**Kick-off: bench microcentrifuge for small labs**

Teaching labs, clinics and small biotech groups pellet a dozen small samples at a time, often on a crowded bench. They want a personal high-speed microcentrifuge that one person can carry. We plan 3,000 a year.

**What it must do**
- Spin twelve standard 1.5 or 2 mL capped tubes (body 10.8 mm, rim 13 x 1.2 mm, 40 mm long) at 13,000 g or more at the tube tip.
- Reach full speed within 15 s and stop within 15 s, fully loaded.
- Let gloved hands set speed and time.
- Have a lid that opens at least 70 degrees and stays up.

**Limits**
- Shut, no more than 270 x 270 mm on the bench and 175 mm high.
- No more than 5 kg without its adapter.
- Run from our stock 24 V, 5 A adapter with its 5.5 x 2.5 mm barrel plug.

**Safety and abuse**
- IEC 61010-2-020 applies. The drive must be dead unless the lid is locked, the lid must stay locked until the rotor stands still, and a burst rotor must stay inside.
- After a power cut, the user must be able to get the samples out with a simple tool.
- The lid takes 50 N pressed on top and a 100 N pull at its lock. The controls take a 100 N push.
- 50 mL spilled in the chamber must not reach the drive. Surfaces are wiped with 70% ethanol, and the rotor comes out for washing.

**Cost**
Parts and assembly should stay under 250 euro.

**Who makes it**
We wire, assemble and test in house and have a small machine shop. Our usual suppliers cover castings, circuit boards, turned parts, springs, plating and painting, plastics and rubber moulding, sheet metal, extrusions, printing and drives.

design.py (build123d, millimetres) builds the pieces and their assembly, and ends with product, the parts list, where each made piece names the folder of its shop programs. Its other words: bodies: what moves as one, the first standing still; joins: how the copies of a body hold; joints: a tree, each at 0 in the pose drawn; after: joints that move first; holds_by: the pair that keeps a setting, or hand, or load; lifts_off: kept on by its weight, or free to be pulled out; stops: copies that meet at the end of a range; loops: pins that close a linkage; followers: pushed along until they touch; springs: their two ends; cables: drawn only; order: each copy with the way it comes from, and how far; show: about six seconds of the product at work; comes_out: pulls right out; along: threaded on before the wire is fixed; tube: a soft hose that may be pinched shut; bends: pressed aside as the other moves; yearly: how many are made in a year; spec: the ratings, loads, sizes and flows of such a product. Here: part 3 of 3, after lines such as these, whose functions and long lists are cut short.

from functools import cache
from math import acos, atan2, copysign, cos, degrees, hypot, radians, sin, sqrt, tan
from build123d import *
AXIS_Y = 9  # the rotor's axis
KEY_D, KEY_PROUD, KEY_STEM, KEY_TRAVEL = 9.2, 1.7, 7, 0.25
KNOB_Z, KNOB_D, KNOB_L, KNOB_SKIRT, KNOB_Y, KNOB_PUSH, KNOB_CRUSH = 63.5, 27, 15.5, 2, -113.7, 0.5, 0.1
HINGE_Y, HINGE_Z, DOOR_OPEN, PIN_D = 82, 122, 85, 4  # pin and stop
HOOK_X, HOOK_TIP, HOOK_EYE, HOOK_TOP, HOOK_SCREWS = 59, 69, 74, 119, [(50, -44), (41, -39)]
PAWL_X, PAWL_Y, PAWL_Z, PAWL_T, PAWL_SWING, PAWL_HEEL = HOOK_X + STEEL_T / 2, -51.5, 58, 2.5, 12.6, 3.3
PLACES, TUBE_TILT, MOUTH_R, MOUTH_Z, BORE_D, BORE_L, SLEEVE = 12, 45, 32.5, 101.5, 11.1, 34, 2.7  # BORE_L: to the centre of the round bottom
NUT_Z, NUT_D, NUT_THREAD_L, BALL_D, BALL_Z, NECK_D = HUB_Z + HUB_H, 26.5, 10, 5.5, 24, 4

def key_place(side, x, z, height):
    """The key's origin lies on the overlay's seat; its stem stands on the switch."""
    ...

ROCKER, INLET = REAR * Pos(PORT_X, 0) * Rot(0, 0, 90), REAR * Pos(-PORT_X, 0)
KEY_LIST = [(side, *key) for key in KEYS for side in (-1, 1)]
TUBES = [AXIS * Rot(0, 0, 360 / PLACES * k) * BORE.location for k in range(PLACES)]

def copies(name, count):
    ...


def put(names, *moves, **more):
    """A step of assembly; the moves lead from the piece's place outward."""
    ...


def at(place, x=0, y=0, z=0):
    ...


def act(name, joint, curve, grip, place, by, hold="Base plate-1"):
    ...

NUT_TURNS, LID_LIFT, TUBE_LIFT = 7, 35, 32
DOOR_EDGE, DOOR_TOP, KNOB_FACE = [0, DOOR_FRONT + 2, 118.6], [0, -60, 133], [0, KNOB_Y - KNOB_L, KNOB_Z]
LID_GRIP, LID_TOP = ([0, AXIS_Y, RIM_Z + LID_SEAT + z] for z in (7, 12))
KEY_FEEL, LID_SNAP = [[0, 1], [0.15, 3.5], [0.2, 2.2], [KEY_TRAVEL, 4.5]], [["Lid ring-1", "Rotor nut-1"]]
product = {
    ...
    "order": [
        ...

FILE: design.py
        {"group": "rotor", "steps": [put("Hub-1"), put("Rotor-1", (0, 0, 30)), put("Rotor bottom-1", (0, 0, -20))]},  # the rotor is moulded round the hub
        put("@rotor", (0, 0, 70)),
        put("Rotor nut-1", (0, 0, 40)),
        *[put(f"Tube-{k + 1}", Plane(place).z_dir * 28, Plane(place).z_dir * 12 + Plane(place).x_dir * 4.4, (0, 0, 40)) for k, place in enumerate(TUBES)],
        {"group": "rotor lid", "steps": [put("Rotor lid-1"), put("Lid ring-1", (0, 0, 10)), put("Lid knob-1", (0, 0, 10))]},
        put("@rotor lid", (0, 0, 30)),
        {"group": "door", "steps": [
            put("Door skin-1"), put("Hook-1", (0, 0, -20)), put(copies("Hook screw", 2), (0, 0, -25)), put("Window-1", (0, 0, -20)),
            {"group": "spring", "steps": [put("Door spring-1"), put("Spring sleeve-1", (60, 0, 0))]},
            {"group": "liner", "steps": [put("Door liner-1"), put("@spring", (0, 0, 45))]},
            put("@liner", (0, 0, -80)), put(copies("Liner screw", 4), (0, 0, -35))]},
        # The door is pinned while it stands open, with its spring nearly slack, and is then shut: the hook swings the pawl aside
        put("@door", (0, 0, 70)),
        put("Hinge pin-1", (-150, 0, 0)),
        put(copies("Hinge clip", 2), (0, 30, 10)),
    ],
    "show": [
        {"move": {"knob.turn": 120}, "seconds": 0.6}, {"move": {"pawl": PAWL_SWING}, "seconds": 0.3}, {"move": {"door": DOOR_OPEN}, "seconds": 1.3},
        {"move": {"spin": 180}, "seconds": 1.2}, {"move": {"door": 0}, "seconds": 1.2}, {"move": {"pawl": 0}, "seconds": 0.2},
        {"move": {"run": KEY_TRAVEL}, "seconds": 0.1}, {"move": {"run": 0}, "seconds": 0.1}, {"move": {"spin": 3780}, "seconds": 1.2, "steady": True},
    ],
    "spec": {
        "size": [245, 255, None], "grams": 4000, "volts": 24, "watts": 100, "rpm": 15000, "rcf": 15100,
        "mates": [["Rotor-1", "tube 1.5 hole"], ["Rotor-1", "tube 2 hole"]],
        "wetted": copies("Tube", PLACES), "meets": ["water", "ethanol"], "range_c": [2, 40],
        "work": [{"drive": "plunger", "by": "motor", "out": "pawl", "travel": PAWL_SWING, "newtons": 100, "rated": 8}],
        "loads": [{"on": "Door skin-1", "newtons": 50, "way": [0, 0, -1], "at": DOOR_TOP}, {"on": "Hook-1", "newtons": 100, "way": [0, 0, 1], "at": [PAWL_X, HOOK_SCREWS[0][1], HOOK_TOP]},
                  {"on": "Knob-1", "newtons": 100, "way": [0, 1, 0], "at": KNOB_FACE}, {"joint": "spin", "newton_metres": 0.1}],
        "acts": [
            act("switch on", "rocker", [[0, 1], [7, 3], [10, 0], [18, -1], [20, 3]], "Rocker-1", at(ROCKER, 6, 0, 4.55), ["the bought switch's toggle spring"]),
            act("key press", "door key", KEY_FEEL, "Key-2", at(key_place(*KEY_LIST[1]), z=KEY_PROUD), ["the bought switch's dome"]),
            act("lift door", "door", [[15, 0.05], [40, 0.13], [67, 0.03], [DOOR_OPEN, -0.1]], "Door skin-1", DOOR_EDGE, ["Door spring-1"]),
            act("pull rotor lid", "rotor lid", [[0, 4], [1, 25], [2.2, 10], [3.9, 0.2], [LID_LIFT, 0.2]], "Lid knob-1", LID_GRIP, LID_SNAP),
            act("rotor fix", "nut", [[360 * NUT_TURNS, 5], [20, 10], [0, 2000]], "Rotor nut-1", [NUT_D / 2, AXIS_Y, NUT_Z + 6.5], [["Rotor nut-1", "Hub-1"]], "Rotor-1"),
            act("tube from hole", "tube", [[0, 0.02], [TUBE_LIFT, 0.01]], "Tube-1", at(TUBES[0], z=2.4), [["Tube-1", "Rotor-1"]], "Rotor-1"),
            act("press rotor lid on", "rotor lid", [[LID_LIFT, -0.2], [3.9, 0], [2.6, 22], [1.7, 10], [0, -3]], "Lid knob-1", LID_TOP, LID_SNAP),
            act("lid latch", "door", [[DOOR_OPEN, 0.15], [40, -0.05], [4, 0.2], [3.7, 5.5], [2.4, 9.5], [2.2, 2.5], [0.3, 2.5], [0, 22]], "Door skin-1", DOOR_TOP, ["Door spring-1", "Lock spring-1", ["Hook-1", "Pawl-1"], ["Buffer-1", "Door skin-1"], ["Buffer-2", "Door skin-1"]]),
            act("knob detent", "knob.turn", [[0, 2], [5, 10], [9, 2], [14, -6], [18, 2]], "Knob-1", [0, KNOB_Y - 11, KNOB_Z + KNOB_D / 2], ["the bought encoder's detent"]),
            act("press knob", "knob.slide", [[0, 1], [0.3, 5], [0.4, 3], [KNOB_PUSH, 6]], "Knob-1", KNOB_FACE, ["the bought encoder's dome"]),
            act("key press to run", "run", KEY_FEEL, "Key-4", at(key_place(*KEY_LIST[3]), z=KEY_PROUD), ["the bought switch's dome"]),
        ],
    },
}
